**Background**

A tractor maker finishes a long plastic moulding by hand, and the quality varies. It wants an enclosed cartesian automation workcell: one operator loads a moulding, and a three-axis machine works on it. We build such cells to order, each for one customer's part, and sell about ten a year. They are middle-priced machines: cost matters, but so does quick adaptation to the next part.

Our shop is that of a usual special-machine builder, with sawing, drilling, turning, milling, welding and fitting. Nearby suppliers do sheet work, casting, grinding, moulding, coating, circuit boards and automation components.

**Goals**

- Hold a moulding 430 mm long with a 3 mm wall, outlined to the customer's drawing. One end rises in two 4 mm steps.
- Press down at least 300 N along each long edge, leaving the middle strip open to the tool over its whole length.
- Carry a 5 kg tool through at least 500 mm sideways, 300 mm fore and aft and 230 mm vertically.
- Move at 400 mm/s horizontally and 150 mm/s vertically, returning within 0.1 mm.
- Supply the tool with 24 V, signals and compressed air.
- Load at a height of 800 to 1,000 mm, without reaching deep into the machine.

**Constraints**

- At most 1,400 mm wide, 1,300 mm deep and 2,400 mm high; at most 500 kg.
- 230 V single phase, at most 1.5 kW; air at 6 bar.
- Dry indoor factory. Debris from the work must not fall on the electrics.
- Nobody, operator or bystander, may reach dangerous movement through the loading side.
- If power or air fails, the tool must not drop and the part must stay held.
- Electrical equipment to EN 60204-1, with service access from several sides.

## Design

## What the moulding and the tool ask

The part is held at both long edges, so the tool works in a lane between two rows of fingers. Whatever carries the tool must be narrow there, yet stiff.

The heaviest structural case is the tool far forward. The 5 kg payload then hangs 433 mm ahead of the rear support: 5 × 9.81 × 0.433 = 21 Nm. The arm and slides raise this to an estimated 120 Nm. In X about 38 kg moves, payload included, also an estimate.

## Keeping the loading side open

| Choice | Taken | Alternative | Why the alternative loses |
|---|---|---|---|
| Robot | Cantilever arm on a rear portal | Bridge on front and rear beams | A front beam like the rear one, 150 × 112 mm, would cross the loading opening 1,142 mm above the floor |
| Loading | Nest on a 250 mm shuttle | Fixed nest | The nest's centre would stay 550 mm behind the front face, under the fingers; the shuttle brings it to 300 mm |
| Frame | Bolted 45 mm aluminium profile | Welded steel | At ten a year, with changing layouts, a weldment needs its own fixture, machining and paint |
| Axis drive | Ball screws | Belts | Z needs low back-driving torque; screws let all axes share one bearing and motor head |

The frame is 1,200 × 1,020 × 1,880 mm. Electrics fill the base and controls the header. The robot stands on a steel table, so the frame does not set its alignment with the nest.

## A portal that resists twist

Two 45 × 90 mm profile legs, 316 mm long and on 740 mm centres, carry a 150 × 20 mm steel bed. With 120 Nm at mid-span, the bed twists 60,000 × 370 / (80,000 × 366,000) = 0.76 mrad. The legs add about 0.2 mrad, so the tool sinks about 0.4 mm. An aluminium bed of this section would twist three times as much. The arm's own bending comes on top and must be measured.

The 15 mm table has rail and leg seats ground 0.5 mm deep in one holding.

## Three axes, one drive head

X and Y each use two 30 × 60 mm profiles with a size 15 rail on each and the screw between. Four blocks carry each carriage. On X the rails are 120 mm apart, so 120 Nm puts 500 N on each block, small against a rating of several kN. Z uses a milled base and two blocks.

Each 400 W servo gives 1.27 Nm through a jaw coupling to a 16 mm screw. Two angular-contact bearings fix one end; a deep-groove bearing floats at the other. At 90% efficiency, thrust is 2π × 1.27 × 0.9 / lead.

| Axis | Stroke, mm | Lead, mm | Speed, mm/s | Rated thrust, N | Main need |
|---|---|---|---|---|---|
| X | 565 | 20 | 500 | 359 | 38 kg at 7 m/s² takes 266 N, before screw inertia and friction |
| Y | 345 | 10 | 500 | 718 | About 21 kg at 10 m/s² takes 210 N |
| Z | 265 | 5 | 220 | 1,436 | About 9.3 kg lifted takes 91 N |

X's lead comes from whirl. With 849 mm free, a root of about 13 mm and one end taken as fixed, the critical speed is about 3,400 rpm, and 80% of it, about 2,700 rpm, is the limit. At the chosen 500 mm/s, lead 20 needs 1,500 rpm; lead 10 would need 3,000, and would do only for the 400 mm/s that the brief asks.

Z's weight turns its screw with 91 × 0.005 / 2π = 0.07 Nm, which the motor's brake holds. Dowel pairs locate the saddle, arm and slide, so they return to place after service, within the pins' play.

## Reaching between the clamps

The Z slide ends above the raised clamps. A 15 mm steel arm runs down from its carriage and cranks left. In the 40 mm lane between the bars it has 12.5 mm on each side. A 50 N side force, as from braking 5 kg at 10 m/s², bends its 276 mm free length by 0.12 mm, and twist adds about 0.08 mm at the offset tool face; aluminium would give three times as much.

The tool face's centre goes down to 40 mm above the nest's floor, but the arm's foot extends 164 mm to the right of the face. Over the right half of the pocket the foot would meet the nest's wall and must stay above it, so the face's centre is then more than 77 mm above the floor. At the pocket's right end the foot also passes between the clamp cylinders, with 6.5 mm on each side. Tools must reach down that far. The PLC keeps the arm away from the bars, cylinders, hoses and nest walls.

## Holding a 3 mm wall

Each clamp bar has five nylon fingers with rubber pads, and a 40 mm bore cylinder at each end. The pads stop 1 mm above the empty nest, so a 3 mm wall takes up 2 mm of give. Five pads make 650 N/mm; the 40 × 15 mm bar over 784 mm makes at least 235 N/mm. In series that is 173 N/mm, or about 345 N an edge. The two cylinders can pull 1,267 N together, so they reach their stops. Polyurethane washers let the bar's ends tilt as it bows.

In the 444 mm pocket, ledges 4 and 8 mm high carry the part's rising end, but the nest is flat under the front pads. If the customer's drawing shows the front edge rising there too, the ledges must run forward and the right-hand front finger be 4 mm shorter.

Raised pads clear the nest by 8 mm. The shuttle moves only with both bars up. It needs two positions, so a 32 mm air cylinder with a floating joint is enough.

## Pieces for ten cells a year

No piece needs a mould or die at this volume.

| Pieces | Material | Process and its demand on shape |
|---|---|---|
| Frame, legs, axis beams | 6063-T6 | Sawn profile; square ends, tapped cores |
| Doors, panels, roof, deck, front guards, button shrouds | DC01 steel, 1.5 mm; guards and shrouds 2 mm | Laser-cut, most folded, powder-coated; notched corners |
| Fascia, axis covers | 304 stainless | Laser-cut; covers folded |
| Trays, drip pan, backplate | DX51D galvanised steel | Laser-cut; trays and pan folded |
| Windows | Acrylic, 4 mm | Laser-cut flat; oversize screw holes |
| Table | S235 | Profile-cut, drilled, seats ground, primed |
| Bed, nut strips, tool arm | S235 | Bed and strips sawn and drilled; arm profile-cut, ground and reamed; all plated |
| Button brackets | S235, 4 mm | Laser-cut, folded, powder-coated |
| Axis plates, carriages, housings, fixture plate | 6061-T6 | Milled from sawn blocks |
| Nest, fingers | PA6 | Milled; no tooling when the part changes |
| Clamp bars | C45 | Sawn flat, drilled, plated |
| Spacers, buffer rods | 11SMnPb30 | Turned, blackened |
| Slot strips | PVC | Cut from stock profile |
| Brake board | FR4 | Etched and assembled |

Motors, drives, screws, guides, chains, cylinders, valves, locks, hinges and safety devices are bought.

## Stopping, holding and guarding

The curtain, relay, drive and X braking take an estimated 44 ms. At 2,000 mm/s that asks for 88 mm, and the minimum is 100 mm; the arm's end lies 121 mm behind the beams.

The 520 mm curtain alone would leave 130 mm open over the table and 90 mm under the lintel, enough for an arm. Two fixed steel sheets, the sill guard and the lintel guard, close both and leave slits of at most 2 mm beside the posts and curtain guards; the lower one ends 937 mm above the floor, so the moulding is lifted in over it. The beams run about 20 mm behind the sheets, so fingers can still dip in between; that they cannot reach the shuttle from there must be tried. The axes and cylinders also run only while two start buttons, 800 mm apart, are held. That is meant to protect the operator, not a second person. The buttons stand only about 240 mm from the shuttle's front; unless they are shrouded, ISO 13855 asks for 250 mm plus the hand's travel during the stop. Each therefore has a steel hood about 60 mm above it, open to the operator and closed behind by the sill guard, with which 240 mm allows a stop of 240 / 1,600 = 0.15 s. The guard is 40 mm from the button's middle, so the button is pressed with the fingers or a fist. A hand through the curtain has only 137 mm from the beams to the shuttle's front, so the shuttle must stop within 137 / 2,000 = 0.069 s, which is still to be measured; a longer stop calls for a brake on its rod.

Pilot checks trap air in the clamp and shuttle cylinders when supply fails. Each of these lines needs a hand vent, worked from clear of the clamps, to free a caught hand or empty the cylinder for service. The vents must be marked so that the pressing side is opened first, since emptying the other side first would press harder; a raised bar sinks as its air goes. This need is missed: a place for the six vents, outside the electrics and within a helper's quick reach, and the runs of their tees and hoses have still to be worked out. A drip pan under the table's slot shields the electrics. Its 3.5 mm corner notches would let debris through, so they are filled with sealant on the bench.

## Moving cables, building and service

Two energy chains of radius 63 mm follow X and Y. The X chain's 13 strands need 62 of its 63 mm, so it has no spare lane. The tool's lead and hose cross Z in a free loop and end at a socket.

Build order is base frame and electrics, deck and table with legs, shuttle and clamps, portal and axes, header, upper doors, roof, front guards, then the start buttons and their shrouds. Axes are assembled on the bench. Six upper doors open on three sides; two lower doors and a screwed rear panel reach the electrics.

## Check against the brief

| Target | Verdict |
|---|---|
| Part and edge force | To be tested: about 345 N calculated at 3 mm, but 0.3 mm of lost height would take it below 300 N, so the fingers must be made longer to give a reserve; a 2 mm wall gets half |
| Access to middle strip | Met with tools that fit the lane and reach more than 77 mm below the face's centre |
| Strokes and speeds | Met by the slides: 565 × 345 × 265 mm between stops; 500 and 220 mm/s. Low down, the clamps confine the tool to the lane. Missed over the pocket's right half: the face's centre runs only from 1,199 down to 971 mm, 228 mm against 230, so the nest's wall must be lower or the arm's foot shallower |
| 5 kg payload | Thrust suffices; sag and the moment on Z's two blocks to be tested with the tool fitted |
| Return within 0.1 mm | To be tested |
| Tool services | Met: 8-pin 24 V socket and 4 mm air coupling |
| Loading | Met: nest floor at 894 mm, centre 300 mm behind the front face |
| Size | Met: 1,230 × 1,130 × 2,130 mm |
| Mass | 450 kg estimated; to be weighed |
| Supply | 230 V and 6 bar met; 1.5 kW to be measured, since three motors at full rated output may exceed it with their losses; the drives' limits on driving torque must then be lowered, but not those on braking, which the stop times need |
| Debris | Deck and sealed drip pan fitted; to be tested with the customer's debris |
| Guarding | To be tested: the curtain's gaps are closed and the start buttons shrouded, but the stop times are still to be measured, the shuttle's against 0.069 s, and the reach between sheets and beams tried |
| Power or air failure | Brake and pilot checks fitted; holding to be tested; hand vents for the trapped air missed |
| EN 60204-1 | Isolator, bonding and category 1 stops fitted; to be verified |
| Service access | Met: doors on all four sides |
| Middle price | Not costed; the parts list has still to be priced |
| Quick adaptation | A new part takes a nest on six screws, ten fingers on two each, and new bars where fingers move; the change is to be timed |

Besides the foot's 6.5 mm between the clamp cylinders, three margins are thin. Z's upper limit switch trips only 4 mm before its buffer. At X's right-hand stop, the Z cover clears the door switches by 3.8 mm before the buffer gives, so that gap is checked when X is set on its bed. There, with Z at its top, the tool plate passes 3 mm below the same switches. A buffer squeezed further would let the slide strike these safety devices, so its give at 500 mm/s must be worked out before release and X's buffer rod lengthened to suit; the 565 mm stroke has room for that.

The model that follows does not yet have the hand vents. They must be added, and tried with a bar raised and lowered, before its release.

design.py (build123d, millimetres) builds the pieces and their assembly, and ends with product, the parts list, where each made piece names the folder of its shop programs. Its other words: bodies: what moves as one, the first standing still; joins: how the copies of a body hold; joints: a tree, each at 0 in the pose drawn; stops: copies that meet at the end of a range; couples: gears, screws, belts and cables; cables: drawn only; order: each copy with the way it comes from, and how far; show: about six seconds of the product at work; carries: the load of its use; yearly: how many are made in a year; spec: the ratings, loads, sizes and flows of such a product; drives: what moves each axis; tools: tool points with their payload; tolerances: datums, sizes and fits that matter, by piece. Part 1 of 5:

FILE: design.py
"""Enclosed cartesian workcell: a cantilever XYZ robot over a shuttle fixture, in a profile cabinet."""
import math
from contextlib import contextmanager
from functools import partial

from build123d import *

# ---------------------------------------------------------------- sizes
PITCH = {3: 0.5, 4: 0.7, 5: 0.8, 6: 1, 8: 1.25, 10: 1.5}
CLEARANCE = {3: 3.4, 4: 4.5, 5: 5.5, 6: 6.6, 8: 9, 10: 11}
COUNTERBORE = {4: 8, 5: 9.5, 6: 11, 8: 14, 10: 17}
COUNTERSINK = {m: 2.24 * m for m in (5, 6, 8, 10)}  # ISO 10642
LEAD_IN = 0.4
EDGE_BREAK = 0.3  # ground at 45 degrees on the cut edges that a hand meets
DOWEL, PLATE_DOWEL, ARM_DOWEL = 4, 5, 6  # m6 pins in H7 holes
DOWEL_SLIP = 0.02  # the piece that slides onto the pins takes the oversize dowel reamer (E7)
DOWEL_POSITION = 0.025  # the zone of each dowel hole within its pair

# Frame
WIDTH, DEPTH, HEIGHT = 1200, 1020, 1880
PROFILE = 45
MID = PROFILE / 2
SLOT_10 = [(5, 0), (5, 4.5), (10, 4.5), (10, 10), (7, 13)]  # half width, depth
SLOT_8 = [(4.1, 0), (4.1, 2.2), (8.25, 2.2), (8.25, 5), (4.25, 9)]
LIP, SLOT_DEPTH = SLOT_10[1][1], SLOT_10[-1][1]
CORE_TAP = 30
FOOT = 6
BASE_TOP, DECK_Z, LINTEL_Z, HEADER_Z = 70, 790, 1547, 1568
LONG, SHORT = WIDTH - 2 * PROFILE, DEPTH - 2 * PROFILE
LOWER, UPPER, FRIEZE = DECK_Z - PROFILE - BASE_TOP, HEADER_Z - DECK_Z, HEIGHT - HEADER_Z - 2 * PROFILE
BASE_RAIL, TABLE_RAIL, LINTEL, HEADER_RAIL, TOP_RAIL = BASE_TOP - MID, DECK_Z - MID, LINTEL_Z + MID, HEADER_Z + MID, HEIGHT - MID
POST_X = WIDTH / 2 - MID
BEARER_X = 278
KEY_HOLE = 8

# Doors and panels
SHEET, DOOR_DEPTH, PANEL_DEPTH, DOOR_GAP = 1.5, 18, 32, 3
PANE, PANE_LAP, PANE_SCREW = 4, 20, 11
HINGE_LEAF, HINGE_LENGTH, HINGE_THICK, HINGE_PITCH = 38, 50, 7, 30
HINGE_HOLE = MID + DOOR_GAP / 2
LOCK_EDGE, PANEL_HOLE, LOCK_FLATS, KEY_NOTCH = 35, 22.5, 20.1, (3.2, 24.1)
CAM_Z, CAM_THICK, CAM_SQUARE = 20, 4, 8
PANEL_PLAY = 1.6  # between a fixed panel and its two rails together, taken up by shims at the screws
REAR_PANEL = (LONG + 20, TABLE_RAIL - BASE_RAIL + 24)
REAR_SCREWS = [(x, s * (TABLE_RAIL - BASE_RAIL) / 2) for x in (-480, -160, 160, 480) for s in (-1, 1)]
PULL = (32, 88)
KEY_AT, KEY_PITCH, KEY_DEPTH = 170, 26, 11
LOWER_DOOR = dict(span=LONG, sill=BASE_TOP, opening=LOWER, window=(162, 470), shift=-19, screws=103, locks=292, hinges=260, pull=50)
SIDE_DOOR = dict(span=SHORT, sill=DECK_Z, opening=UPPER, window=(200, 610), shift=0, screws=152, locks=330, hinges=289, pull=41)
REAR_DOOR = dict(SIDE_DOOR, span=LONG)
FAN_AT, OUTLET_AT, FAN_HOLE = (-250, -170), (300, 170), 125
MAINS_AT, AIR_AT = (-510, 70), (-510, -310)

# Header, guards and buttons
FASCIA_Z = (LINTEL + TOP_RAIL) / 2
FASCIA = (LONG - 4, TOP_RAIL - LINTEL + 24)
FASCIA_SCREWS = [(x, s * (TOP_RAIL - LINTEL) / 2) for x in (-480, 0, 480) for s in (-1, 1)]
HEADER_BOX, HEADER_BOX_LENGTH, HEADER_GROMMET = (250, 72), 1000, 60
SCREEN, SCREEN_HOLE, SCREEN_DEPTH, SCREEN_AT = (272, 214), (259, 201), 40, (-58, -5)
LAMPS_AT, STOP_AT, RESET_AT, ISOLATOR_AT = [(176, 32), (250, 32)], (176, -44), (250, -44), (355, -5)
ISOLATOR_PITCH = 48  # four-hole fixing of a 32 A cam switch
TOWER_AT, TOWER_SCREWS = (526, 72), [(-20, 0), (20, 0)]
ROOF_SCREWS = [(x, y) for x in (-400, 400) for y in (MID, DEPTH - MID)] + [(s * POST_X, y) for s in (-1, 1) for y in (250, DEPTH - 250)]
GUARD, GUARD_SHEET, GUARD_Z, GUARD_PITCH = (88, 56, 605), 2, 1197, 254
CURTAIN, CURTAIN_PITCH = 520, 550
BETWEEN_GUARDS = WIDTH / 2 - GUARD[0] - 1  # half the width that the curtain guards leave
SILL_TOP, SILL_LAP, SILL_LIP = GUARD_Z - CURTAIN / 2, 5, 12
SILL_RAIL_SCREWS = [(x, TABLE_RAIL - SILL_TOP) for x in (-200, 200)]  # between the button brackets
SILL_POST_SCREWS = [(s * POST_X, 850 - SILL_TOP) for s in (-1, 1)]
LINTEL_FLANGE, LINTEL_GUARD_SCREWS = 38, (-450, -150, 150, 450)
SHROUD, SHROUD_Z, SHROUD_PITCH, SHROUD_HOLE = (120, 80, 90, 22), 905, 70, 13  # width, depth, drop of the sides, rise of the flange
BUTTONS_X, BUTTON_BOX, BOX_BASE, BOX_LID = (-400, 0, 400), 68, 28, 25
BRACKET, BRACKET_SHEET, BRACKET_PITCH, BRACKET_DROP = (100, 85, 36), 4, 82, 21
BOX_Y, BOX_SCREWS = -42, [(-22, 0), (22, 0)]
LID_SCREWS = [(-27, -27), (27, 27)]
LEAD_X = 15
BUTTON_LEADS_X = (BUTTONS_X[0] + LEAD_X, BUTTONS_X[1] + LEAD_X, BUTTONS_X[2] + 80)

# Table, deck and ducts
TABLE_WIDTH, TABLE_Y, TABLE_THICK = 905, (5, 850), 15
DECK_TOP = DECK_Z + SHEET
TABLE_TOP = DECK_TOP + TABLE_THICK
SEAT = 0.5  # the seats of the rails and legs are ground this deep, in one holding
TABLE_SLOT = (120, 68, 470)  # the lug stops 36 short of the rear end; ISO 13854 asks 25 for a finger
TABLE_EYE, DECK_PLUG, PLUG_HOLE = (389, 135), (-546, 117), 12
DRIP_PAN, DRIP_PAN_Y, DRIP_PAN_Z = (2 * BEARER_X - PROFILE - PANEL_PLAY, 840, 69), 484, 720
DRIP_PAN_SCREWS, DRIP_PAN_OUTLET = (-300, 300), (-80, 38)
TABLE_SCREWS = [(s * BEARER_X, y) for s in (-1, 1) for y in (65, 440, 815)]
GROMMET = 32
X_GROMMET, ARM_GROMMET, HOSE_GROMMET, CURTAIN_GROMMET = (-490, 880), (350, 902), (495, 545), (525, 110)
DUCT, DUCT_FLOOR, DUCT_PITCH, DUCT_HOLE = (40, 60), 2, 20, 160
SIDE_DUCT, REAR_DUCT = 780, 1000
SIDE_DUCT_AT, REAR_DUCT_AT = (-532, 570), (-10, 950)
HEADER_DUCT_HEIGHT, REAR_HEADER_DUCT = 30, 980
CORNER_DUCT, CORNER_DUCT_AT, DUCT_FOOT, DUCT_FOOT_HOLES = 930, (530, 1335), (40, 32, 115), (18, 100)

# Guides, screws and the drive head that all three axes share
RAIL_WIDTH, RAIL_PITCH, BLOCK_WIDTH, BLOCK_HOLES = 15, 60, 34, 26
LOW_GUIDE, HIGH_GUIDE = (12.5, 24, 57), (15, 28, 61)  # rail height, overall height, block length
SCREW_D, NUT_D, NUT_FLANGE, NUT_CIRCLE = 16, 28, 10, 38  # DIN 69051 flanged nut
MOTOR_FLANGE, MOTOR_PILOT, MOTOR_CIRCLE, MOTOR_EAR = 60, 50, 70, 8
MOTOR_LENGTH, BRAKE_MOTOR_LENGTH = 125, 160
END_PLATE = 12
HOUSING, HOUSING_FORK = (72, 59, 86), (36, 64)
HOUSING_DOWELS = [(-30.5, 0), (30.5, 0)]
FIXED_BEARING, IDLE_BEARING = (12, 28, 8), (10, 26, 8)  # 7001 and 6000
BEARING_NIP, IDLE_FLOAT, CIRCLIP = 0.2, 1, (9.6, 13.2, 1)
RETAINER, RETAINER_THICK, RETAINER_PITCH, SPACER = 48, 6, 34, 10
BEARINGS_AT = HOUSING[2] - 2 * FIXED_BEARING[2]
SCREW_START, THREAD_START, COUPLING_AT = 32, 47, 5
BUFFER, ROD_D, STUD = 20, 12, 10
COVER_SHEET, COVER_RADIUS, COVER_LIP, COVER_PITCH = 1.2, 5, 12, 68

# X and Y axes: u along the screw from the motor plate, v across, w up from the beams' underside
BEAM, BEAM_V = (30, 60), 60
AXIS_WIDTH, AXIS_HEIGHT, SCREW_W, BUFFER_W = 2 * BEAM_V + BEAM[0], 112, 52, 91
CARRIAGE, BLOCK_U = (170, 186, 12), 54
CARRIAGE_W = BEAM[1] + LOW_GUIDE[1]
RISER = (15, 20)
RISER_V = (CARRIAGE[1] - RISER[0]) / 2
RISER_SCREWS = [(u, s * RISER_V) for u in (-65, 0, 65) for s in (-1, 1)]
BRIDGE_W = CARRIAGE_W + CARRIAGE[2] + RISER[1]
NUT_BRACKET, NUT_BRACKET_U = (66, 56, 40), 45
NUT_BRACKET_SCREWS = [(u, v) for u in (10, 30) for v in (-26, 26)]
NUT_STRIP = (12, 4)
X_LENGTH, X_POSE, X_ROD, X_RAIL, X_LEAD = 935, 160, 160, 930, 20
Y_LENGTH, Y_POSE, Y_ROD, Y_RAIL, Y_LEAD = 670, 380, 115, 640, 10
X_START, GANTRY_Y, X_BASE = -402, 765, 1142
Y_BASE, Y_START, ARM_Z = -200, 826, 1363
LEG, LEG_X, GUSSET, GUSSET_HOLE, GUSSET_WALL = (PROFILE, 2 * PROFILE), 370, 45, 28, 6
BED_X, BED_THICK, BED_SINK = (-398, 510), 20, 2
BED_SCREWS = [(x, s * BEAM_V) for x in (-320, -60, 200, 460) for s in (-1, 1)]
LEG_HEIGHT = X_BASE - BED_THICK - TABLE_TOP + SEAT
SADDLE_END, SADDLE_THICK, BRIDGE_THICK = 120, 20, 12
SADDLE_TOP = X_BASE + BRIDGE_W + SADDLE_THICK
UPRIGHT, UPRIGHT_THICK = (156, 160), 15
UPRIGHT_U = Y_BASE - UPRIGHT_THICK - X_START - X_POSE
UPRIGHT_FEET, UPRIGHT_DOWELS = (-60, 0, 60), (-30, 30)
RISER_DOWEL_U, ARM_DOWELS = 32, (-45, 45)
SENSOR_LEAD = 16  # the nut bracket passes this far over a sensor's middle before the buffer is met
ARM_SCREWS = [(v, ARM_Z - SADDLE_TOP + s * BEAM_V) for v in (-48, 0, 48) for s in (-1, 1)]
RIB, RIB_THICK, RIB_V, RIB_FOOT, RIB_BACK = (100, 130), 12, 30, (25, 75), (50, 110)
LOOM, CLIP_RISE, CLIP_EAR = 22, 15, 21
BED_LEAD_HOLE, BED_LEAD_D, BED_TAP = (-130, 25), 13, 13
EYE_X, EYE_PITCH, EYE_LENS, EYE_TILT = 45, 44, (-9, -22, 16), 60

# Energy chains, behind the X beam and on the left of the arm
CHAIN, CHAIN_ROOM, CHAIN_RADIUS, BEND_LINKS = (74, 23), (63, 18), 63, 6
CHAIN_PITCH, CHAIN_HEIGHT = 2 * CHAIN_RADIUS * math.sin(math.pi / 2 / BEND_LINKS), 2 * CHAIN_RADIUS + CHAIN[1]
CHAIN_LINKS = {"X": (16, 1), "Y": (5, 3)}  # in the lower and the upper run
CHAIN_END, CHAIN_FLOOR, CHAIN_HOLES = 40, 4, (26, 40)
TRAY, TRAY_X, TRAY_Z, TRAY_SCREWS = (790, 105, 50), -75, 1096, (-300, 0, 300)
Y_TRAY, Y_TRAY_Y, Y_TRAY_SCREWS = (360, 100, 30), 490, (-130, 130)
X_CHAIN_END = (-274, ARM_GROMMET[1], TRAY_Z + SHEET + CHAIN_HEIGHT)  # between the moving end's screws
Y_CHAIN_END = (-258, 586, ARM_Z + AXIS_WIDTH / 2)
Y_TRAY_Z = Y_CHAIN_END[2] - CHAIN_HEIGHT - SHEET
HANGER_SHEET, HANGER_PITCH, HANGER_U, Y_HANGER_U = 2, 30, X_CHAIN_END[0] - X_START - X_POSE, (-45, -20)

# Z axis: w up from the face of its base plate
Z_LENGTH, Z_POSE, Z_RAIL, Z_LEAD, Z_START = 480, 170, 340, 5, 1670
Z_WIDTH, Z_HEIGHT, Z_PLATE, Z_RAIL_V, Z_SCREW_W, Z_BUFFER = 112, 68, 15, 38, 32, (-45, 38)
Z_RAIL_U = Z_LENGTH - 14 - Z_RAIL / 2
Z_CARRIAGE, Z_BELLY, Z_TOP = (60, 126), (40, 12), 52
Z_END_SCREWS, Z_CLIP = (-48, -36, 36, 48), (40, 20)
Z_MOUNT = [(u, v) for u in (-60, 60) for v in (-19, 19)]
CHEEK, CHEEK_W, CHEEK_SCREW_W, CHEEK_PITCH = 15, (17, 71), 38, 44
TOOL_THICK, TOOL_PITCH = 8, 36
TOOL_ARM_W, TOOL_DROP, TOOL_W, TOOL_FACE = (5, 54), 306, -110, 48
TOOL_ARM_SCREWS = [(k * CHEEK_PITCH / 2, CHEEK_SCREW_W + 7 * k) for k in (-1, 0, 1)]
TOOL_ARM_DOWELS = [(-x, w) for x, w in TOOL_ARM_SCREWS if x]
TOOL_BOLTS, TOOL_PINS, TOOL_TAP, SOCKET_DROP, SOCKET_PITCH = 32, 14, 12, 190, 50
TIE_AT, TIE_EAR, TIE_RISE, TIE_BUNDLE = 20, 14, 8, 9  # holds the tool's lead and hose at the arm's top
TOOL_LOOP, TOOL_LOOP_RADIUS = 96, 38  # their free loop, above the carriage's middle
Z_MOUNT_DOWELS = (-45, 45)
Z_SENSOR_LEAD = 4  # the carriage passes this far over the upper sensor's middle before the buffer is met
Z_SENSORS = (Y_ROD + BUFFER + Z_SENSOR_LEAD, Z_LENGTH - BUFFER + 2)

# Shuttle and clamps
SHUTTLE_X, SHUTTLE_RAIL, SHUTTLE_RAIL_Y, SHUTTLE_STROKE = 237, 640, 365, 250
FIXTURE, FIXTURE_Y, SHUTTLE_BLOCK_Y = (550, 270, 15), 295, 88
FIXTURE_Z = TABLE_TOP - SEAT + HIGH_GUIDE[1]
CORNER, CORNER_PITCH = (85, 36, 15), 50
NEST, NEST_STEP, NEST_WALL_Y, NEST_Y = (500, 160, 98), 45, -27, 5
NEST_SCREWS, NEST_SEAT, WASHER = [(x, s * 67) for x in (-SHUTTLE_X, -30, SHUTTLE_X) for s in (-1, 1)], 36, (6.4, 12, 1.6)
LUG, LUG_Y, LUG_PITCH, LUG_HOLES = (90, 95, 15), -119, 60, [(0, -24), (0, -36)]
MOUNT, MOUNT_DROP, MOUNT_PITCH, CYLINDER_HOLES = (80, 57, 15), 32, 60, 32.5  # ISO 15552 bore 32
CYLINDER_Z, CYLINDER_LENGTH, ROD_OUT = DECK_TOP - MOUNT_DROP, 94 + SHUTTLE_STROKE, 26
LUG_WEB, LUG_BACK, ROD_NUTS = 7, FIXTURE_Y + LUG_Y + LUG[2] / 2, (5, 8.4)
ROD_JOINT = 49
CYLINDER_Y = LUG_BACK + ROD_JOINT + ROD_NUTS[0] + 1 + ROD_OUT + SHUTTLE_STROKE
MOUNT_Y = CYLINDER_Y - MOUNT[2] / 2
CLAMP_X, CLAMPS_Y, CLAMP_STROKE = 392, (505, 585), 60
CLAMP_BODY, CLAMP_HEIGHT, CLAMP_ROD, CLAMP_PORTS = 52, 118, 3, (14, 102)
CLAMP_SCREWS, REED = [(-19, -19), (19, 19)], (4.5, 24)
STAND, STAND_SCREWS = (96, 56, 50), [(-37, 17), (37, -17)]
BAR, FINGER, FINGER_PITCH = (880, 40, 15), (20, 75), 20
SHOULDER, CUSHION, PAD = 10, 2.5, (20, 10)
LEDGES = ((112, 4), (140, 8))  # start and rise
FRONT_FINGERS = {"Finger": (-130, -73, 73, 130), "Wide finger": (0,)}
REAR_FINGERS = {"Finger": (-183,), "Wide finger": (-110, -23, 68), "Ledge finger": (160,)}

# Backplate: x runs to the rear; what is reset or set lies by the front door, drives and PLC by the rear panel
BACKPLATE, BACKPLATE_SHEET, CLINCH_HOLE = (900, 750), 2, 5.4
BACKPLATE_SCREWS = [(x, s * (TABLE_RAIL - BASE_RAIL) / 2) for x in (-380, 0, 380) for s in (-1, 1)]
DIN_Y, DIN_LENGTH, DIN_SCREWS, PLATE_DUCT_Y = 210, 800, (-390, 0, 390), 70
DRIVES_X, DRIVES_Y, DRIVE_PITCH = (360, 280, 200), -100, 172
FILTER_AT, FILTER_PITCH = (-160, -80), 110
BOARD, BOARD_AT, BOARD_PITCH, STANDOFF = (80, 60, 1.6), (100, -60), (70, 50), 10
BOARD_PLUGS, BOARD_PLUG_Z = [(20, 24), (-15, 24), (20, -24)], 14  # supply, command, brake
VALVES_AT, VALVES_PITCH, AIR_UNIT_AT, AIR_UNIT_PITCH = (-20, -240), 140, (-280, -230), 60
ON_DIN_RAIL = {"PLC": [280], "Safety relay": [140], "Power supply": [60], "Contactor": [-40, -100], "Breaker": [-180, -220, -260], "Terminal row": [-340]}

# Earth bonding, each stud in its own piece's coordinates
EARTH_WASHER, EARTH_LUG = 0.5, (20, 5, 0.8)
EARTH_BAR, EARTH_BAR_AT, EARTH_BAR_PITCH, EARTH_WAYS = (126, 10, 12), (-365, -110), 138, [9 * (k - 6.5) for k in range(14)]
EARTH_AT = {"backplate": (-380, -20), "floor": (-400, -330), "deck": (-380, 900), "table": (45, 600), "bed": (-170, 45), "upright": (55, 85), "slide": (95, -35),
            "fascia": (525, (TOP_RAIL - LINTEL) / 2), "header box": (470, 95), "roof": (150, 860), "rear": (-400, -260)}
DOOR_EARTH = 60  # from an upper door's hinged edge
DOOR_LEAD, DOOR_BIGHT = 300, 60  # where its lead rises, from the wall's middle, and the bight that lets the door open
EARTH_BLOCKS = (-368, -362, -338, -332, -326)  # in the terminal row: filter, power supply and the three drives

# ---------------------------------------------------------------- features
X, Y, Z = Vector(1, 0, 0), Vector(0, 1, 0), Vector(0, 0, 1)
ORIGIN = [(0, 0)]
CUT = Mode.SUBTRACT


def at(point=(0, 0, 0), way=Z, across=None):
    """The place whose z runs along way and whose x runs across."""
    return Plane(origin=point, x_dir=across or (Y if abs(way.X) > 0.5 else X), z_dir=way).location


def grid(dx, dy, x=0, y=0):
    return sorted({(x + a * dx / 2, y + b * dy / 2) for a in (-1, 1) for b in (-1, 1)})


def bolt_circle(d, x=0, y=0):
    return grid(d / math.sqrt(2), d / math.sqrt(2), x, y)


def level(points, z):
    return [(x, y, z) for x, y in points]


def rail_holes(length, middle=0):
    count = int(length // RAIL_PITCH)
    return [middle + (k - count / 2) * RAIL_PITCH for k in range(count + 1)]


def oblong(x0, x1, y0, y1, r=0):
    return [(x0, y0, r), (x1, y0, r), (x1, y1, r), (x0, y1, r)]


def outline(corners, voids=(), plane=Plane.XY):
    """A sketch through corners (x, y) or (x, y, radius)."""
    if sum(a[0] * b[1] - b[0] * a[1] for a, b in zip(corners, corners[1:] + corners[:1])) < 0:
        corners = corners[::-1]
    with BuildSketch(plane) as sketch:
        Polygon(*[c[:2] for c in corners], align=None)
        for radius in {c[2] for c in corners if c[2:] and c[2]}:
            spots = [c[:2] for c in corners if c[2:] == (radius,)]
            fillet([v for v in sketch.vertices() if any(math.dist((v.X, v.Y), s) < 1e-6 for s in spots)], radius)
        for void in voids:
            Polygon(*[c[:2] for c in void], align=None, mode=CUT)
    return sketch.sketch


def prism(corners, start, end, plane=Plane.XY, mode=Mode.ADD, voids=()):
    extrude(outline(corners, voids, plane.offset(start)), end - start, dir=plane.z_dir, mode=mode)


def oval(width, height, x=0):
    with BuildSketch() as sketch:
        with Locations((x, 0)):
            SlotOverall(height, width, rotation=90)
    return sketch.sketch


def folded(path, t, r=None):
    """The section of a sheet that lies to the left of a right-angled path, with inside radius r."""
    r = r or t
    ways = [(Vector(b) - Vector(a)).normalized() for a, b in zip(path, path[1:])]
    near, far = [], []
    for point, a, b in zip(path, ways[:1] + ways, ways + ways[-1:]):
        turn = round(a.cross(b).Z)
        other = Vector(point) + Z.cross(a + b if turn else a) * t
        near.append((*point, {0: 0, 1: r + t, -1: r}[turn]))
        far.append((other.X, other.Y, {0: 0, 1: r, -1: r + t}[turn]))
    return near + far[::-1]


def hexagon(flats):
    return [(flats / math.sqrt(3) * math.cos(k * math.pi / 3), flats / math.sqrt(3) * math.sin(k * math.pi / 3)) for k in range(6)]


def turned(profile, mode=Mode.ADD):
    """Revolves (radius, z) about z."""
    revolve(outline(profile, plane=Plane.XZ), Axis.Z, mode=mode)


def block(x0, x1, y0, y1, z0, z1, mode=Mode.ADD):
    with Locations(((x0 + x1) / 2, (y0 + y1) / 2, (z0 + z1) / 2)):
        Box(abs(x1 - x0), abs(y1 - y0), abs(z1 - z0), mode=mode)


def rounds(points, d, length, way=Z, mode=Mode.ADD):
    with Locations(*[at(p, way) for p in points]):
        Cylinder(d / 2, length, align=(Align.CENTER, Align.CENTER, Align.MIN), mode=mode)


def holes(points, d, depth, way=Z):
    rounds(points, d, depth, way, CUT)


def tapped(points, m, depth, way=Z):
    """Blind tapped holes, drilled three pitches deeper than the thread."""
    holes(points, m, depth, way)
    holes(points, m - PITCH[m], depth + 3 * PITCH[m], way)


def counterbored(points, m, through, depth, way=Z):
    holes(points, CLEARANCE[m], through, way)
    holes(points, COUNTERBORE[m], depth, way)


def reamed(points, d, depth, way=Z):
    """Blind dowel holes, drilled 2 deeper than they are reamed."""
    holes(points, d, depth, way)
    holes(points, round(d) - 0.2, depth + 2, way)


def keyed_holes(points, depth):
    """The 22 mm cut-out of IEC 60947-5-1, with its notch."""
    holes(points, PANEL_HOLE, depth)
    for x, y in points:
        block(x - KEY_NOTCH[0] / 2, x + KEY_NOTCH[0] / 2, y, y + KEY_NOTCH[1] - PANEL_HOLE / 2, 0, depth, CUT)


def flatted(points, d, flats):
    with BuildSketch() as sketch:
        with Locations(*points):
            Circle(d / 2)
            with Locations(*grid(flats + d, 0)):
                Rectangle(d, d, mode=CUT)
    return sketch.sketch


def sunk(points, d, depth, way=Z, sink=LEAD_IN):
    """Holes with a 45 degree mouth."""
    holes(points, d, depth, way)
    with Locations(*[at(p, way) for p in points]):
        Cone(d / 2 + sink, d / 2, sink, align=(Align.CENTER, Align.CENTER, Align.MIN), mode=CUT)


def barbs(half, width, z, height=0.5):
    """Two ramped catches on the walls at y = +-half, which hold behind z."""
    for s in (-1, 1):
        prism([(s * (half - 0.5), z), (s * (half + height), z), (s * (half - 0.5), z + 5)], -width / 2, width / 2, Plane.YZ)


# ---------------------------------------------------------------- parts list
PIECES, MAKERS = {}, {}
EXTRUSION = ("aluminium 6063-T6", "aluminium")
PLATE = ("aluminium 6061-T6", "aluminium")
WHITE = ("steel DC01", "white paint")
STAINLESS = ("stainless steel 304", "stainless steel")
GALVANISED = ("galvanised steel DX51D", "zinc steel")
BRIGHT = ("free-cutting steel 11SMnPb30", "blackened steel")
NYLON = ("PA6", "#0c4596 plastic")
BLACK, GREY, RED, GREEN, YELLOW = "black plastic", "#9aa0ab plastic", "#d22a22 plastic", "#12a53a plastic", "#f0c400 plastic"


def made(name, material, finish):
    def listed(maker):
        PIECES[name], MAKERS[name] = {"folder": name.lower().replace(" ", "_"), "material": material, "finish": finish}, maker
        return maker
    return listed


def bought(name, what, finish=None, grams=None, threads=None, material=None, **words):
    def listed(maker):
        entry = dict(bought=what, finish=finish, grams=grams, threads=threads, material=material, **words)
        PIECES[name], MAKERS[name] = {key: value for key, value in entry.items() if value}, maker
        return maker
    return listed


def thread(points, d, length, way=Z, male=False, pitch=None):
    return [{"male": male, "d": d, "pitch": pitch or PITCH[d], "from": list(Vector(p)), "to": list(Vector(p) + way * length)} for p in points]


# ---------------------------------------------------------------- frame
def slotted(w, h, cell, slot, corner):
    """The outline of a T-slot profile with one slot to each cell of each face."""
    corners = []
    for (nx, ny), far, wide in (((1, 0), w, h), ((0, 1), h, w), ((-1, 0), w, h), ((0, -1), h, w)):
        face = [(middle + s * half, far / 2 - deep, 0) for middle in [cell * (k + 0.5) - wide / 2 for k in range(round(wide / cell))]
                for s in (-1, 1) for half, deep in slot[::-s]] + [(wide / 2, far / 2, corner)]
        corners += [(nx * out - ny * along, ny * out + nx * along, r) for along, out, r in face]
    return corners


def square_section(size):
    voids = [oblong(*sorted((a * 12.5, a * (size / 2 - 2.5))), *sorted((b * 12.5, b * (size / 2 - 2.5)))) for a, b in grid(2, 2)]
    return dict(outline=slotted(size, size, size, SLOT_10, 3), voids=voids, cores=ORIGIN, tap=10)


FRAME_SECTION = square_section(PROFILE)
LEG_VOIDS = [oblong(-20, 20, -10, 10)] + [[(x, y + math.copysign(MID, y)) for x, y, _ in void] for void in FRAME_SECTION["voids"]]
LEG_SECTION = dict(outline=slotted(*LEG, PROFILE, SLOT_10, 3), voids=LEG_VOIDS, cores=grid(0, PROFILE), tap=10)
BEAM_VOID = [(s * x, s * y) for s in (1, -1) for x, y in ((12.8, 4.5), (8.7, 4.5), (4.2, 9), (-4.2, 9), (-8.7, 4.5), (-12.8, 4.5))]
BEAM_SECTION = dict(outline=slotted(*BEAM, BEAM[0], SLOT_8, 2), voids=[BEAM_VOID], cores=grid(0, BEAM[0]), tap=8)
STRIP_HALF = [(4.95, 0), (4.95, -LIP), (5.4, -LIP), (4.6, -LIP - 2), (4, -LIP - 2), (4, -1)]
STRIP_SECTION = dict(outline=STRIP_HALF + [(-x, y) for x, y in STRIP_HALF[::-1]], voids=[], cores=[])


def profile(section, length, ends=True):
    """A length of profile along z, its cores tapped at both ends or at the lower one."""
    m = section["tap"]
    prism(section["outline"], 0, length, voids=section["voids"])
    holes(section["cores"], m - PITCH[m], length)
    holes(section["cores"] + level(section["cores"], length - CORE_TAP) * ends, m, CORE_TAP)


def post(front_levels):
    with BuildPart() as part:
        profile(FRAME_SECTION, HEIGHT - FOOT, ends=False)
        holes([(-MID, 0, z - FOOT) for z in front_levels], KEY_HOLE, PROFILE, X)
        holes([(0, -MID, z - FOOT) for z in (BASE_RAIL, TABLE_RAIL, HEADER_RAIL, TOP_RAIL)], KEY_HOLE, PROFILE, Y)
    return part.part


def rail(length, mullion=False, cross=()):
    with BuildPart() as part:
        profile(FRAME_SECTION, length)
        if mullion:
            counterbored([(MID, 0, length / 2)], 10, PROFILE, SLOT_DEPTH, -X)
        if cross:
            holes([(0, -MID, length / 2 + x) for x in cross], KEY_HOLE, PROFILE, Y)
    return part.part


@made("Front post", *EXTRUSION)
def make_front_post():
    return post((BASE_RAIL, TABLE_RAIL, LINTEL, TOP_RAIL))


@made("Rear post", *EXTRUSION)
def make_rear_post():
    return post((BASE_RAIL, TABLE_RAIL, HEADER_RAIL, TOP_RAIL))


@made("Long rail", *EXTRUSION)
def make_long_rail():
    return rail(LONG)


@made("Long door rail", *EXTRUSION)
def make_long_door_rail():
    return rail(LONG, True)


@made("Front table rail", *EXTRUSION)
def make_front_table_rail():
    return rail(LONG, True, (-BEARER_X, BEARER_X, *BUTTON_LEADS_X))


@made("Rear table rail", *EXTRUSION)
def make_rear_table_rail():
    return rail(LONG, True, (-BEARER_X, BEARER_X))


@made("Side rail", *EXTRUSION)
def make_side_rail():
    return rail(SHORT)


@made("Side door rail", *EXTRUSION)
def make_side_door_rail():
    return rail(SHORT, True)


@made("Lower mullion", *EXTRUSION)
def make_lower_mullion():
    return rail(LOWER)


@made("Upper mullion", *EXTRUSION)
def make_upper_mullion():
    return rail(UPPER)


def slot_strip(length):
    with BuildPart() as part:
        prism(STRIP_SECTION["outline"], -length / 2 + 1, length / 2 - 1)
    return part.part


UPPER_HINGES_Z = [DECK_Z + UPPER / 2 + s * SIDE_DOOR["hinges"] for s in (-1, 1)]
STRIPS = {"Long strip": LONG, "Side strip": SHORT, "Lower mullion strip": LOWER, "Upper mullion strip": UPPER,
          "Lower hinge strip": 2 * LOWER_DOOR["hinges"] - HINGE_LENGTH, "Upper hinge strip": 2 * SIDE_DOOR["hinges"] - HINGE_LENGTH,
          "Post foot strip": UPPER_HINGES_Z[0] - HINGE_LENGTH / 2 - FOOT, "Post head strip": HEIGHT - UPPER_HINGES_Z[1] - HINGE_LENGTH / 2}


@made("Long strip", "PVC", BLACK)
def make_long_strip():
    return slot_strip(STRIPS["Long strip"])


@made("Side strip", "PVC", BLACK)
def make_side_strip():
    return slot_strip(STRIPS["Side strip"])


@made("Lower mullion strip", "PVC", BLACK)
def make_lower_mullion_strip():
    return slot_strip(STRIPS["Lower mullion strip"])


@made("Upper mullion strip", "PVC", BLACK)
def make_upper_mullion_strip():
    return slot_strip(STRIPS["Upper mullion strip"])


@made("Lower hinge strip", "PVC", BLACK)
def make_lower_hinge_strip():
    return slot_strip(STRIPS["Lower hinge strip"])


@made("Upper hinge strip", "PVC", BLACK)
def make_upper_hinge_strip():
    return slot_strip(STRIPS["Upper hinge strip"])


@made("Post foot strip", "PVC", BLACK)
def make_post_foot_strip():
    return slot_strip(STRIPS["Post foot strip"])


@made("Post head strip", "PVC", BLACK)
def make_post_head_strip():
    return slot_strip(STRIPS["Post head strip"])


@bought("Levelling foot", "levelling foot 40 x M10 with spanner flats, 5 kN", "zinc steel", 70, thread([(0, 0, FOOT)], 10, 25, male=True), "steel")
def make_levelling_foot():
    with BuildPart() as part:
        turned([(0, 0), (20, 0), (20, FOOT - 2), (18, FOOT), (5, FOOT), (5, FOOT + 25), (0, FOOT + 25)])
        for s in (-1, 1):
            block(s * 16, s * 20, -20, 20, 0, FOOT, CUT)
    return part.part


@bought("Gusset", "die-cast corner bracket 45 x 45 for slot 10", "#77746e paint", 60, material="aluminium")
def make_gusset():
    with BuildPart() as part:
        prism([(0, 0), (GUSSET, 0), (GUSSET, GUSSET_WALL), (GUSSET_WALL, GUSSET), (0, GUSSET)], -20, 20, Plane.XZ)
        block(GUSSET_WALL, GUSSET, -16, 16, GUSSET_WALL, GUSSET, CUT)
        holes([(GUSSET_HOLE, 0, 0)], CLEARANCE[8], GUSSET_WALL)
        holes([(0, 0, GUSSET_HOLE)], CLEARANCE[8], GUSSET_WALL, X)
    return part.part


# ---------------------------------------------------------------- doors and panels: outer face on z = 0, flanges toward +z
def pan(width, height, depth, sides=True):
    """A sheet with its edges folded up and its corners notched."""
    notch = 2 * SHEET + 0.5
    across = width / 2 - notch * sides
    block(-across, across, notch - height / 2, height / 2 - notch, 0, SHEET)
    for plane, half, reach in [(Plane.YZ, height / 2, across), (Plane.XZ, width / 2, height / 2 - notch)][:1 + sides]:
        prism(folded([(-half, depth), (-half, 0), (half, 0), (half, depth)], SHEET), -reach, reach, plane)


def door_size(kind):
    return (kind["span"] - PROFILE) / 2 - 2 * DOOR_GAP, kind["opening"] - 2 * DOOR_GAP


def pane_screws(kind):
    width, height = kind["window"]
    return grid(width + 2 * PANE_SCREW, 2 * kind["screws"], kind["shift"]) + grid(0, height + 2 * PANE_SCREW, kind["shift"])


def key_place(kind):
    return door_size(kind)[0] / 2 + DOOR_GAP + MID - KEY_AT


def door(kind):
    width, height = door_size(kind)
    with BuildPart() as part:
        pan(width, height, DOOR_DEPTH)
        extrude(oval(*kind["window"], kind["shift"]), SHEET, mode=CUT)
        holes(pane_screws(kind), CLEARANCE[4], SHEET)
        extrude(flatted(grid(0, 2 * kind["locks"], width / 2 - LOCK_EDGE), PANEL_HOLE, LOCK_FLATS), SHEET, mode=CUT)  # the quarter-turn lock's standard cut-out
        holes([p for s in (-1, 1) for p in grid(0, HINGE_PITCH, MID - width / 2, s * kind["hinges"])], CLEARANCE[6], SHEET)
        with Locations((width / 2 - kind["pull"], 0)):
            Box(PULL[0] + 0.3, PULL[1] + 0.3, 2 * SHEET, mode=CUT)
        if kind is LOWER_DOOR:
            holes([(-width / 2, 0, KEY_DEPTH)], CLEARANCE[4], SHEET, X)  # earth stud
        else:
            holes(level(grid(KEY_PITCH, 0, key_place(kind), -height / 2), KEY_DEPTH), CLEARANCE[4], height, Y)
            holes([(DOOR_EARTH - width / 2, -height / 2, KEY_DEPTH)], CLEARANCE[4], height, Y)  # earth stud
    return part.part


@made("Lower door", *WHITE)
def make_lower_door():
    return door(LOWER_DOOR)


@made("Side door", *WHITE)
def make_side_door():
    return door(SIDE_DOOR)


@made("Rear door", *WHITE)
def make_rear_door():
    return door(REAR_DOOR)


def window(kind):
    with BuildPart() as part:
        extrude(oval(*(size + 2 * PANE_LAP for size in kind["window"]), kind["shift"]), PANE)
        holes(pane_screws(kind), 5.5, PANE)
    return part.part


@made("Lower window", "acrylic", "clear")
def make_lower_window():
    return window(LOWER_DOOR)


@made("Upper window", "acrylic", "clear")
def make_upper_window():
    return window(SIDE_DOOR)


def panel_screws(span):
    return (150 - span / 2, span / 2 - 150)


def panel(span, opening, sides=True):
    pan(span - 2 * DOOR_GAP, opening - PANEL_PLAY, PANEL_DEPTH, sides)
    holes([(x, -opening / 2, MID) for x in panel_screws(span)], CLEARANCE[6], opening, Y)
    if sides:
        holes([(span / 2 - DOOR_GAP, 0, MID)], CLEARANCE[4], SHEET, -X)  # earth stud


@made("Side panel", *WHITE)
def make_side_panel():
    with BuildPart() as part:
        panel(SHORT, LOWER)
    return part.part


@made("Side header panel", *WHITE)
def make_side_header_panel():
    with BuildPart() as part:
        panel(SHORT, FRIEZE)
    return part.part


@made("Rear header panel", *WHITE)
def make_rear_header_panel():
    with BuildPart() as part:
        panel(LONG, FRIEZE)
        holes(grid(EARTH_BAR_PITCH, 0), CLEARANCE[4], SHEET)
    return part.part


@made("Rear panel", *WHITE)
def make_rear_panel():
    """Screwed on from outside, so that it comes off for work on the drives and the PLC."""
    with BuildPart() as part:
        prism(oblong(-REAR_PANEL[0] / 2, REAR_PANEL[0] / 2, -REAR_PANEL[1] / 2, REAR_PANEL[1] / 2, 3), 0, SHEET)
        holes(REAR_SCREWS, CLEARANCE[6], SHEET)
        holes([EARTH_AT["rear"]], CLEARANCE[4], SHEET)
        with Locations(FAN_AT, OUTLET_AT):
            Box(FAN_HOLE + 0.3, FAN_HOLE + 0.3, 2 * SHEET, mode=CUT)
        holes([MAINS_AT, AIR_AT], 16.5, SHEET)
    return part.part


@made("Floor pan", "steel DC01", "dark grey paint")
def make_floor_pan():
    with BuildPart() as part:
        panel(LONG, SHORT, sides=False)
        holes([EARTH_AT["floor"]], CLEARANCE[4], SHEET)
    return part.part


@made("Roof", *WHITE)
def make_roof():
    with BuildPart() as part:
        prism(oblong(4 - WIDTH / 2, WIDTH / 2 - 4, 4, DEPTH - 4, 3), 0, SHEET)
        holes(ROOF_SCREWS, CLEARANCE[6], SHEET)
        holes([TOWER_AT], 14, SHEET)
        holes([EARTH_AT["roof"]], CLEARANCE[4], SHEET)
        holes([Vector(TOWER_AT) + p for p in TOWER_SCREWS], CLEARANCE[4], SHEET)
    return part.part


DUCT_PLACES = {"Side duct": at((*SIDE_DUCT_AT, 0), Z, Y), "Rear duct": at((*REAR_DUCT_AT, 0))}
DUCT_SCREWS = [(-340, 0), (340, 0)]
LEG_SCREWS = grid(2 * LEG_X, PROFILE, 0, GANTRY_Y)
DUCT_FOOT_AT = (CORNER_DUCT_AT[0], DEPTH - PROFILE + SHEET)


@made("Deck", *WHITE)
def make_deck():
    edge, notch = DOOR_DEPTH + 2, PROFILE + 1
    with BuildPart() as part:
        block(edge - WIDTH / 2, WIDTH / 2 - edge, 1, DEPTH - edge, 0, SHEET)
        with Locations(*[(s * POST_X, y) for s in (-1, 1) for y in (MID, DEPTH / 2, DEPTH - MID)], (0, DEPTH - MID)):
            Box(notch, notch, 2 * SHEET, mode=CUT)
        prism(oblong(-TABLE_SLOT[0] / 2 - 5, TABLE_SLOT[0] / 2 + 5, TABLE_SLOT[1] - 1, CYLINDER_Y + CYLINDER_LENGTH + 2, 10), 0, SHEET, mode=CUT)
        holes(TABLE_SCREWS, CLEARANCE[10], SHEET)
        holes([EARTH_AT["deck"], Vector(DUCT_FOOT_AT) - Y * DUCT_FOOT_HOLES[0]], CLEARANCE[4], SHEET)
        holes(LEG_SCREWS, 24, SHEET)
        holes([DECK_PLUG], PLUG_HOLE, SHEET)
        holes([X_GROMMET, ARM_GROMMET, HOSE_GROMMET, CURTAIN_GROMMET], GROMMET, SHEET)
        for place in DUCT_PLACES.values():
            holes([(place * Pos(p)).position for p in DUCT_SCREWS], CLEARANCE[4], SHEET)
            holes([(place * Pos(DUCT_HOLE, 0)).position], GROMMET, SHEET)
    return part.part


@bought("Blanking plug", "blind rubber grommet for a 12 mm hole, grip 1.5", "black rubber", 1, material="rubber")
def make_blanking_plug():
    r = PLUG_HOLE / 2
    return cap([(0, -2), (r - 0.5, -2), (r + 0.5, -0.5), (r + 0.5, 0), (r, 0), (r, SHEET), (r + 2, SHEET), (r + 2, SHEET + 1), (0, SHEET + 1)])


@made("Drip pan", *GALVANISED)
def make_drip_pan():
    """Hangs between the bearers and shuts the table's slot off from the electrics. Its corner notches are filled with sealant on the bench."""
    width, length, depth = DRIP_PAN
    with BuildPart() as part:
        pan(width, length, depth)
        holes([(-width / 2, y, TABLE_RAIL - DRIP_PAN_Z) for y in DRIP_PAN_SCREWS], CLEARANCE[6], width, X)
        holes([(DRIP_PAN_OUTLET[0], length / 2, DRIP_PAN_OUTLET[1])], GROMMET, SHEET, -Y)
    return part.part


def hinge_leaf(side):
    """The pin lies along y; the leaf bears on z = HINGE_THICK."""
    half, radius = HINGE_LENGTH / 2, HINGE_THICK - 0.3
    with BuildPart() as part:
        prism([(0, -half), (side * HINGE_LEAF, -half, 6), (side * HINGE_LEAF, half, 6), (0, half)], 0, HINGE_THICK)
        rounds([(0, -half, 0)], 2 * radius, HINGE_LENGTH, Y)
        for y0, y1 in [(-12.1, 12.1)] if side < 0 else [(-half, -12), (12, half)]:
            block(-HINGE_THICK - 0.3, HINGE_THICK + 0.3, y0, y1, -HINGE_THICK, HINGE_THICK, CUT)
        rounds([(0, -13, 0)], 6 if side < 0 else 6.1, 26, Y, Mode.ADD if side < 0 else CUT)
        sunk(grid(0, HINGE_PITCH, side * HINGE_HOLE), CLEARANCE[6], HINGE_THICK, sink=(COUNTERSINK[6] - CLEARANCE[6]) / 2)
    return part.part


@bought("Hinge frame leaf", "polyamide hinge 76 x 50 with steel pin", BLACK, 28, material="PA6-GF30")
def make_hinge_frame_leaf():
    return hinge_leaf(-1)


@bought("Hinge door leaf", "polyamide hinge 76 x 50 with steel pin", BLACK, 18, material="PA6-GF30")
def make_hinge_door_leaf():
    return hinge_leaf(1)


LOCK = "quarter-turn lock 22 mm with friction spring, square insert, cam 45"


@bought("Lock housing", LOCK, "chrome", 30, thread(ORIGIN, 22, 15, male=True, pitch=1.5), "zinc")
def make_lock_housing():
    with BuildPart() as part:
        turned([(0, -4), (12, -4), (14, -2), (14, 0), (0, 0)])
        extrude(flatted(ORIGIN, 22, LOCK_FLATS - 0.3), CAM_Z - 0.05)
        holes([(0, 0, -4)], 14.1, CAM_Z + 4)
        holes([(0, 0, -4)], 17, 3)
        prism([(-1.5, -1.5), (8.8, -1.5), (8.8, 8.8, 8.8), (-1.5, 8.8)], 16, CAM_Z, mode=CUT)
    return part.part


@bought("Lock spindle", LOCK, "chrome", 20, thread([(0, 0, CAM_Z + 2.5)], 6, 12, -Z), "zinc")
def make_lock_spindle():
    half = CAM_SQUARE / 2 - 0.05
    with BuildPart() as part:
        turned([(0, -4), (8.3, -4), (8.3, -1.05), (7, -1.05), (7, CAM_Z), (0, CAM_Z)])
        block(0, 8.5, -1.5, 1.5, 16.5, CAM_Z)
        block(-half, half, -half, half, CAM_Z, CAM_Z + 2.5)
        block(-3.5, 3.5, -3.5, 3.5, -4, 3, CUT)
        holes([(0, 0, CAM_Z + 2.5)], 6, 12, -Z)
    return part.part


@bought("Lock cam", "flat cam 45 with 8 mm square for quarter-turn lock", "zinc steel", 25, material="steel")
def make_lock_cam():
    half = CAM_SQUARE / 2
    with BuildPart() as part:
        prism(oblong(-9, 45, -9, 9, 5), CAM_Z, CAM_Z + CAM_THICK, voids=[oblong(-half, half, -half, half)])
    return part.part


@bought("Lock body nut", "toothed nut M22 x 1.5 for quarter-turn lock", "zinc steel", 8, thread(ORIGIN, 22, 5, pitch=1.5), "steel")
def make_lock_body_nut():
    return make_nut(22, 27, 5)


@bought("Door pull", "snap-in recessed pull 95 x 38", BLACK, 22, material="ABS")
def make_door_pull():
    w, h = PULL[0] / 2, PULL[1] / 2
    with BuildPart() as part:
        block(-w - 3, w + 3, -h - 3.5, h + 3.5, -2, 0)
        block(-w, w, -h, h, 0, 17)
        barbs(h, 14, SHEET, 0.65)
        block(1.5 - w, w - 1.5, 1.5 - h, h - 1.5, -2, 15.5, CUT)
    return part.part


@bought("Door catch", "double magnetic door stop for 45 profile", BLACK, 90, material="PA6")
def make_door_catch():
    with BuildPart() as part:
        prism(oblong(-46, 46, -25, 25, 5), PROFILE, PROFILE + 6)
        for s in (-1, 1):
            block(s * 31, s * 46, -18, 18, SHEET, PROFILE)
        holes(level(grid(0, HINGE_PITCH), PROFILE), CLEARANCE[6], 6)
    return part.part


INTERLOCK, SWITCH_SCREWS = "tongue safety switch 2 NC 24 V 2 A with bracket", [(0, MID), (60, MID)]


@bought("Door switch", INTERLOCK, BLACK, 110, material="PA6-GF30")
def make_door_switch():
    with BuildPart() as part:
        block(-18, 76, -30, 0, 0, 25)
        block(-10, 70, 0, MID + 9, 0, 2)
        rounds([(76, -15, 13)], 18, 14, X)
        block(-13, 13, -8.5, -3.5, 0, 19, CUT)
        holes(SWITCH_SCREWS, CLEARANCE[6], 2)
    return part.part


@bought("Door switch lid", INTERLOCK, RED, 10, material="PA6-GF30")
def make_door_switch_lid():
    with BuildPart() as part:
        prism(oblong(8, 72, -30, -3, 3), 25, 29)
    return part.part


@bought("Switch key", "flat actuator key for tongue safety switch", "blackened steel", 25, thread(grid(KEY_PITCH, 0), 4, 3), "steel")
def make_switch_key():
    with BuildPart() as part:
        prism([(-20, -6), (20, -6), (20, 6), (7, 6), (7, 50), (-7, 50), (-7, 6), (-20, 6)], 0, 3)
        holes(grid(KEY_PITCH, 0), 4, 3)
        block(-3, 3, 40, 46, 0, 3, CUT)
    return part.part


# ---------------------------------------------------------------- header: seen from the front, the fascia's face on z = 0
@made("Fascia", *STAINLESS)
def make_fascia():
    with BuildPart() as part:
        prism(oblong(-FASCIA[0] / 2, FASCIA[0] / 2, -FASCIA[1] / 2, FASCIA[1] / 2, 3), 0, SHEET)
        with Locations(SCREEN_AT):
            Box(*SCREEN_HOLE, 2 * SHEET, mode=CUT)
        keyed_holes([*LAMPS_AT, STOP_AT, RESET_AT], SHEET)
        holes([ISOLATOR_AT], PANEL_HOLE, SHEET)
        holes(grid(ISOLATOR_PITCH, ISOLATOR_PITCH, *ISOLATOR_AT), CLEARANCE[4], SHEET)
        holes(FASCIA_SCREWS, CLEARANCE[6], SHEET)
        holes([EARTH_AT["fascia"]], CLEARANCE[4], SHEET)
    return part.part

@made("Header box", *WHITE)
def make_header_box():
    half, depth, rim, end, notch = HEADER_BOX[0] / 2, HEADER_BOX[1], FASCIA[1] / 2, HEADER_BOX_LENGTH / 2, 2 * SHEET + 0.5
    with BuildPart() as part:
        path = [(-rim, depth - SHEET), (-half, depth - SHEET), (-half, 0), (half, 0), (half, depth - SHEET), (rim, depth - SHEET)]
        prism(folded(path, SHEET), notch - end, end - notch, Plane.YZ)
        prism(folded([(-end, depth - 1), (-end, 0), (end, 0), (end, depth - 1)], SHEET), notch - half, half - notch, Plane.XZ)
        holes(level(FASCIA_SCREWS, depth - SHEET), CLEARANCE[6], SHEET)
        holes([(end, ISOLATOR_AT[1], depth / 2)], 16.5, SHEET, -X)
        holes([(end, HEADER_GROMMET, depth / 2)], GROMMET, SHEET, -X)
        holes([EARTH_AT["header box"]], CLEARANCE[4], SHEET)
    return part.part


HMI = "10 inch touch screen 24 V 8 W with panel clamps"
SCREEN_SCREWS = level(grid(SCREEN_HOLE[0] - 17, 140), -SCREEN_DEPTH)


@bought("Touch screen", HMI, "#1c1c20 plastic", 1100, thread(SCREEN_SCREWS, 4, 9), "PC")
def make_touch_screen():
    with BuildPart() as part:
        prism(oblong(-SCREEN[0] / 2, SCREEN[0] / 2, -SCREEN[1] / 2, SCREEN[1] / 2, 4), 0, 6)
        block(0.5 - SCREEN_HOLE[0] / 2, SCREEN_HOLE[0] / 2 - 0.5, 0.5 - SCREEN_HOLE[1] / 2, SCREEN_HOLE[1] / 2 - 0.5, -SCREEN_DEPTH, 0)
        block(-112, 112, -67, 67, 4, 6, CUT)
        holes(SCREEN_SCREWS, 4, 9)
    return part.part


@bought("Screen glass", HMI, "#dccfb6 plastic", 200, material="glass")
def make_screen_glass():
    with BuildPart() as part:
        block(-110.5, 110.5, -65.5, 65.5, 4, 5.5)
    return part.part


@bought("Screen clamp", "panel clamp for touch screen", "zinc steel", 12, material="steel")
def make_screen_clamp():
    with BuildPart() as part:
        prism([(-6, 0), (-6, -2), (13, -2), (13, SCREEN_DEPTH - SHEET), (11, SCREEN_DEPTH - SHEET), (11, 0)], -8, 8, Plane.XZ)
        holes(ORIGIN, CLEARANCE[4], 2, -Z)
    return part.part


STEM = thread(ORIGIN, 22, 16, -Z, True, 1)


def operator(head):
    """A 22 mm panel device: its head above z = 0, its threaded stem and contacts below."""
    with BuildPart() as part:
        turned([(0, -38), (10, -38), (10, -16), (11, -16), (11, 0), *head])
        block(-1.4, 1.4, 10, 12.6, -1.4, 0)  # the lug that stands in the cut-out's notch
    return part.part


def cap(section):
    with BuildPart() as part:
        turned(section)
    return part.part


BEZEL, COLLAR = [(15, 0), (15, 9), (13, 11), (0, 11)], [(15, 0), (15, 14), (13, 16), (13, 20), (0, 20)]
LENS = [(0, 11), (12, 11), (12, 16, 3), (0, 16)]
MUSHROOM = [(0, 20), (15, 20), (15, 29), (20, 31), (20, 37, 3), (10, 40, 20), (0, 40)]
for device, unit, seat, top, colour in (("Pilot lamp", "LED pilot lamp 22 mm 24 V 0.5 W", BEZEL, LENS, GREEN),
                                        ("Reset button", "push button 22 mm 1 NO 24 V 2 A", BEZEL, LENS, YELLOW),
                                        ("Stop button", "emergency stop button 40 mm 2 NC 24 V 2 A", COLLAR, MUSHROOM, RED),
                                        ("Start button", "palm button 40 mm 1 NO 1 NC 24 V 2 A", COLLAR, MUSHROOM, GREEN)):
    bought(device, unit, BLACK, 35, STEM, "PA6")(partial(operator, seat))
    bought(device + " cap", unit, colour, 8, material="PC")(partial(cap, top))


@bought("Panel nut", "ring nut M22 x 1 for 22 mm panel devices", BLACK, 4, thread(ORIGIN, 22, 8, pitch=1), "PA6")
def make_panel_nut():
    return cap([(11, 0), (15, 0), (15, 3), (13.5, 3), (13.5, 8), (11, 8)])


ISOLATOR, ISOLATOR_SCREWS = "rotary isolator switch 230 V 32 A, four-hole fixing", grid(ISOLATOR_PITCH, ISOLATOR_PITCH)


@bought("Isolator plate", ISOLATOR, YELLOW, 40, thread(ISOLATOR_SCREWS, 4, 8.2), "PC")
def make_isolator_plate():
    with BuildPart() as part:
        prism(oblong(-34, 34, -34, 34, 6), 0, 11)
        prism(oblong(-29, 29, -29, 29, 3), 10, 11, mode=CUT)
        rounds(ORIGIN, 22, 16, -Z)
        holes(ISOLATOR_SCREWS, 4, 8.2)
    return part.part


@bought("Isolator knob", ISOLATOR, RED, 20, material="PC")
def make_isolator_knob():
    with BuildPart() as part:
        turned([(0, 10), (20, 10), (19, 20, 2), (0, 20)])
        prism([(-27, -3, 2), (20, -7, 3), (20, 7, 3), (-27, 3, 2)], 11, 36)
    return part.part


@bought("Isolator switch", "contact block 2 pole 230 V 32 A with terminal shrouds for rotary isolator switch", GREY, 150, material="PA6")
def make_isolator_switch():
    with BuildPart() as part:
        prism(oblong(-31, 31, -31, 31, 6), 0, 3)
        rounds(ORIGIN, 50, 55)
        holes(ORIGIN, 22.2, 16.5)
        holes(ISOLATOR_SCREWS, CLEARANCE[4], 3)
    return part.part


TOWER = "LED tower light 3 tiers 24 V 4 W on stalk"


@bought("Tower light", TOWER, "white plastic", 220, thread(TOWER_SCREWS, 4, 9), "PC")
def make_tower_light():
    with BuildPart() as part:
        turned([(0, 0), (27, 0), (27, 30, 8), (10, 46), (10, 82), (27, 82, 6), (27, 118), (0, 118)])
        holes(TOWER_SCREWS, 4, 9)
    return part.part


def tier():
    return cap([(0, 0), (26, 0), (27, 2), (27, 38), (26, 40), (0, 40)])


TIERS = {"Green tier": GREEN, "Amber tier": "#f08a10 plastic", "Red tier": RED}
for tier_name, colour in TIERS.items():
    bought(tier_name, TOWER, colour, 45, material="PC")(tier)


@bought("Tower cap", TOWER, "white plastic", 10, material="PC")
def make_tower_cap():
    return cap([(0, 0), (27, 0), (27, 8, 4), (0, 8)])


# ---------------------------------------------------------------- guards and button boxes
@made("Curtain guard", "steel DC01", "#f0c000 paint")
def make_curtain_guard():
    width, depth, length = GUARD
    with BuildPart() as part:
        prism(folded([(-MID, 0), (width - MID, 0), (width - MID, depth), (width - MID - 18, depth)], GUARD_SHEET), -length / 2, length / 2, Plane.XZ)
        block(width - MID - GUARD_SHEET, width - MID, -CURTAIN / 2 - 5, CURTAIN / 2 + 5, 14, 40, CUT)
        holes([(0, k * GUARD_PITCH) for k in (-1, 0, 1)], CLEARANCE[6], GUARD_SHEET)
    return part.part


@made("Sill guard", "steel DC01", "#f0c000 paint")
def make_sill_guard():
    """Closes the front from the table rail up to the lowest beam; its upper edge, on y = 0, is folded toward the operator."""
    foot, step = DECK_Z - SILL_LAP - SILL_TOP, GUARD_Z - GUARD[2] / 2 - 1.5 - SILL_TOP
    with BuildPart() as part:
        prism(folded([(foot, 0), (0, 0), (0, SILL_LIP)], GUARD_SHEET), -BETWEEN_GUARDS, BETWEEN_GUARDS, Plane.YZ)
        block(4 - WIDTH / 2, WIDTH / 2 - 4, foot, step, 0, GUARD_SHEET)
        for x, y in SILL_RAIL_SCREWS:
            block(x - 20, x + 20, y - 12, step, 0, GUARD_SHEET)
        holes(SILL_RAIL_SCREWS + SILL_POST_SCREWS, CLEARANCE[6], GUARD_SHEET)
        holes([p for x in BUTTONS_X[::2] for p in grid(SHROUD_PITCH, 0, x, SHROUD_Z + SHROUD_HOLE - SILL_TOP)], CLEARANCE[4], GUARD_SHEET)
    return part.part


@made("Lintel guard", "steel DC01", "#f0c000 paint")
def make_lintel_guard():
    """Closes the front from the highest beam up to the lintel, whose underside is y = 0."""
    foot, step, half = GUARD_Z + CURTAIN / 2 - LINTEL_Z, GUARD_Z + GUARD[2] / 2 + 2 - LINTEL_Z, LONG / 2 - 2
    with BuildPart() as part:
        prism(folded([(0, -LINTEL_FLANGE), (0, 0), (foot, 0)], GUARD_SHEET), -half, half, Plane.YZ)
        for s in (-1, 1):
            block(s * BETWEEN_GUARDS, s * (half + 1), foot - 1, step, -2 * GUARD_SHEET, GUARD_SHEET, CUT)
        holes([(x, 0, -MID) for x in LINTEL_GUARD_SCREWS], CLEARANCE[6], GUARD_SHEET, -Y)
    return part.part
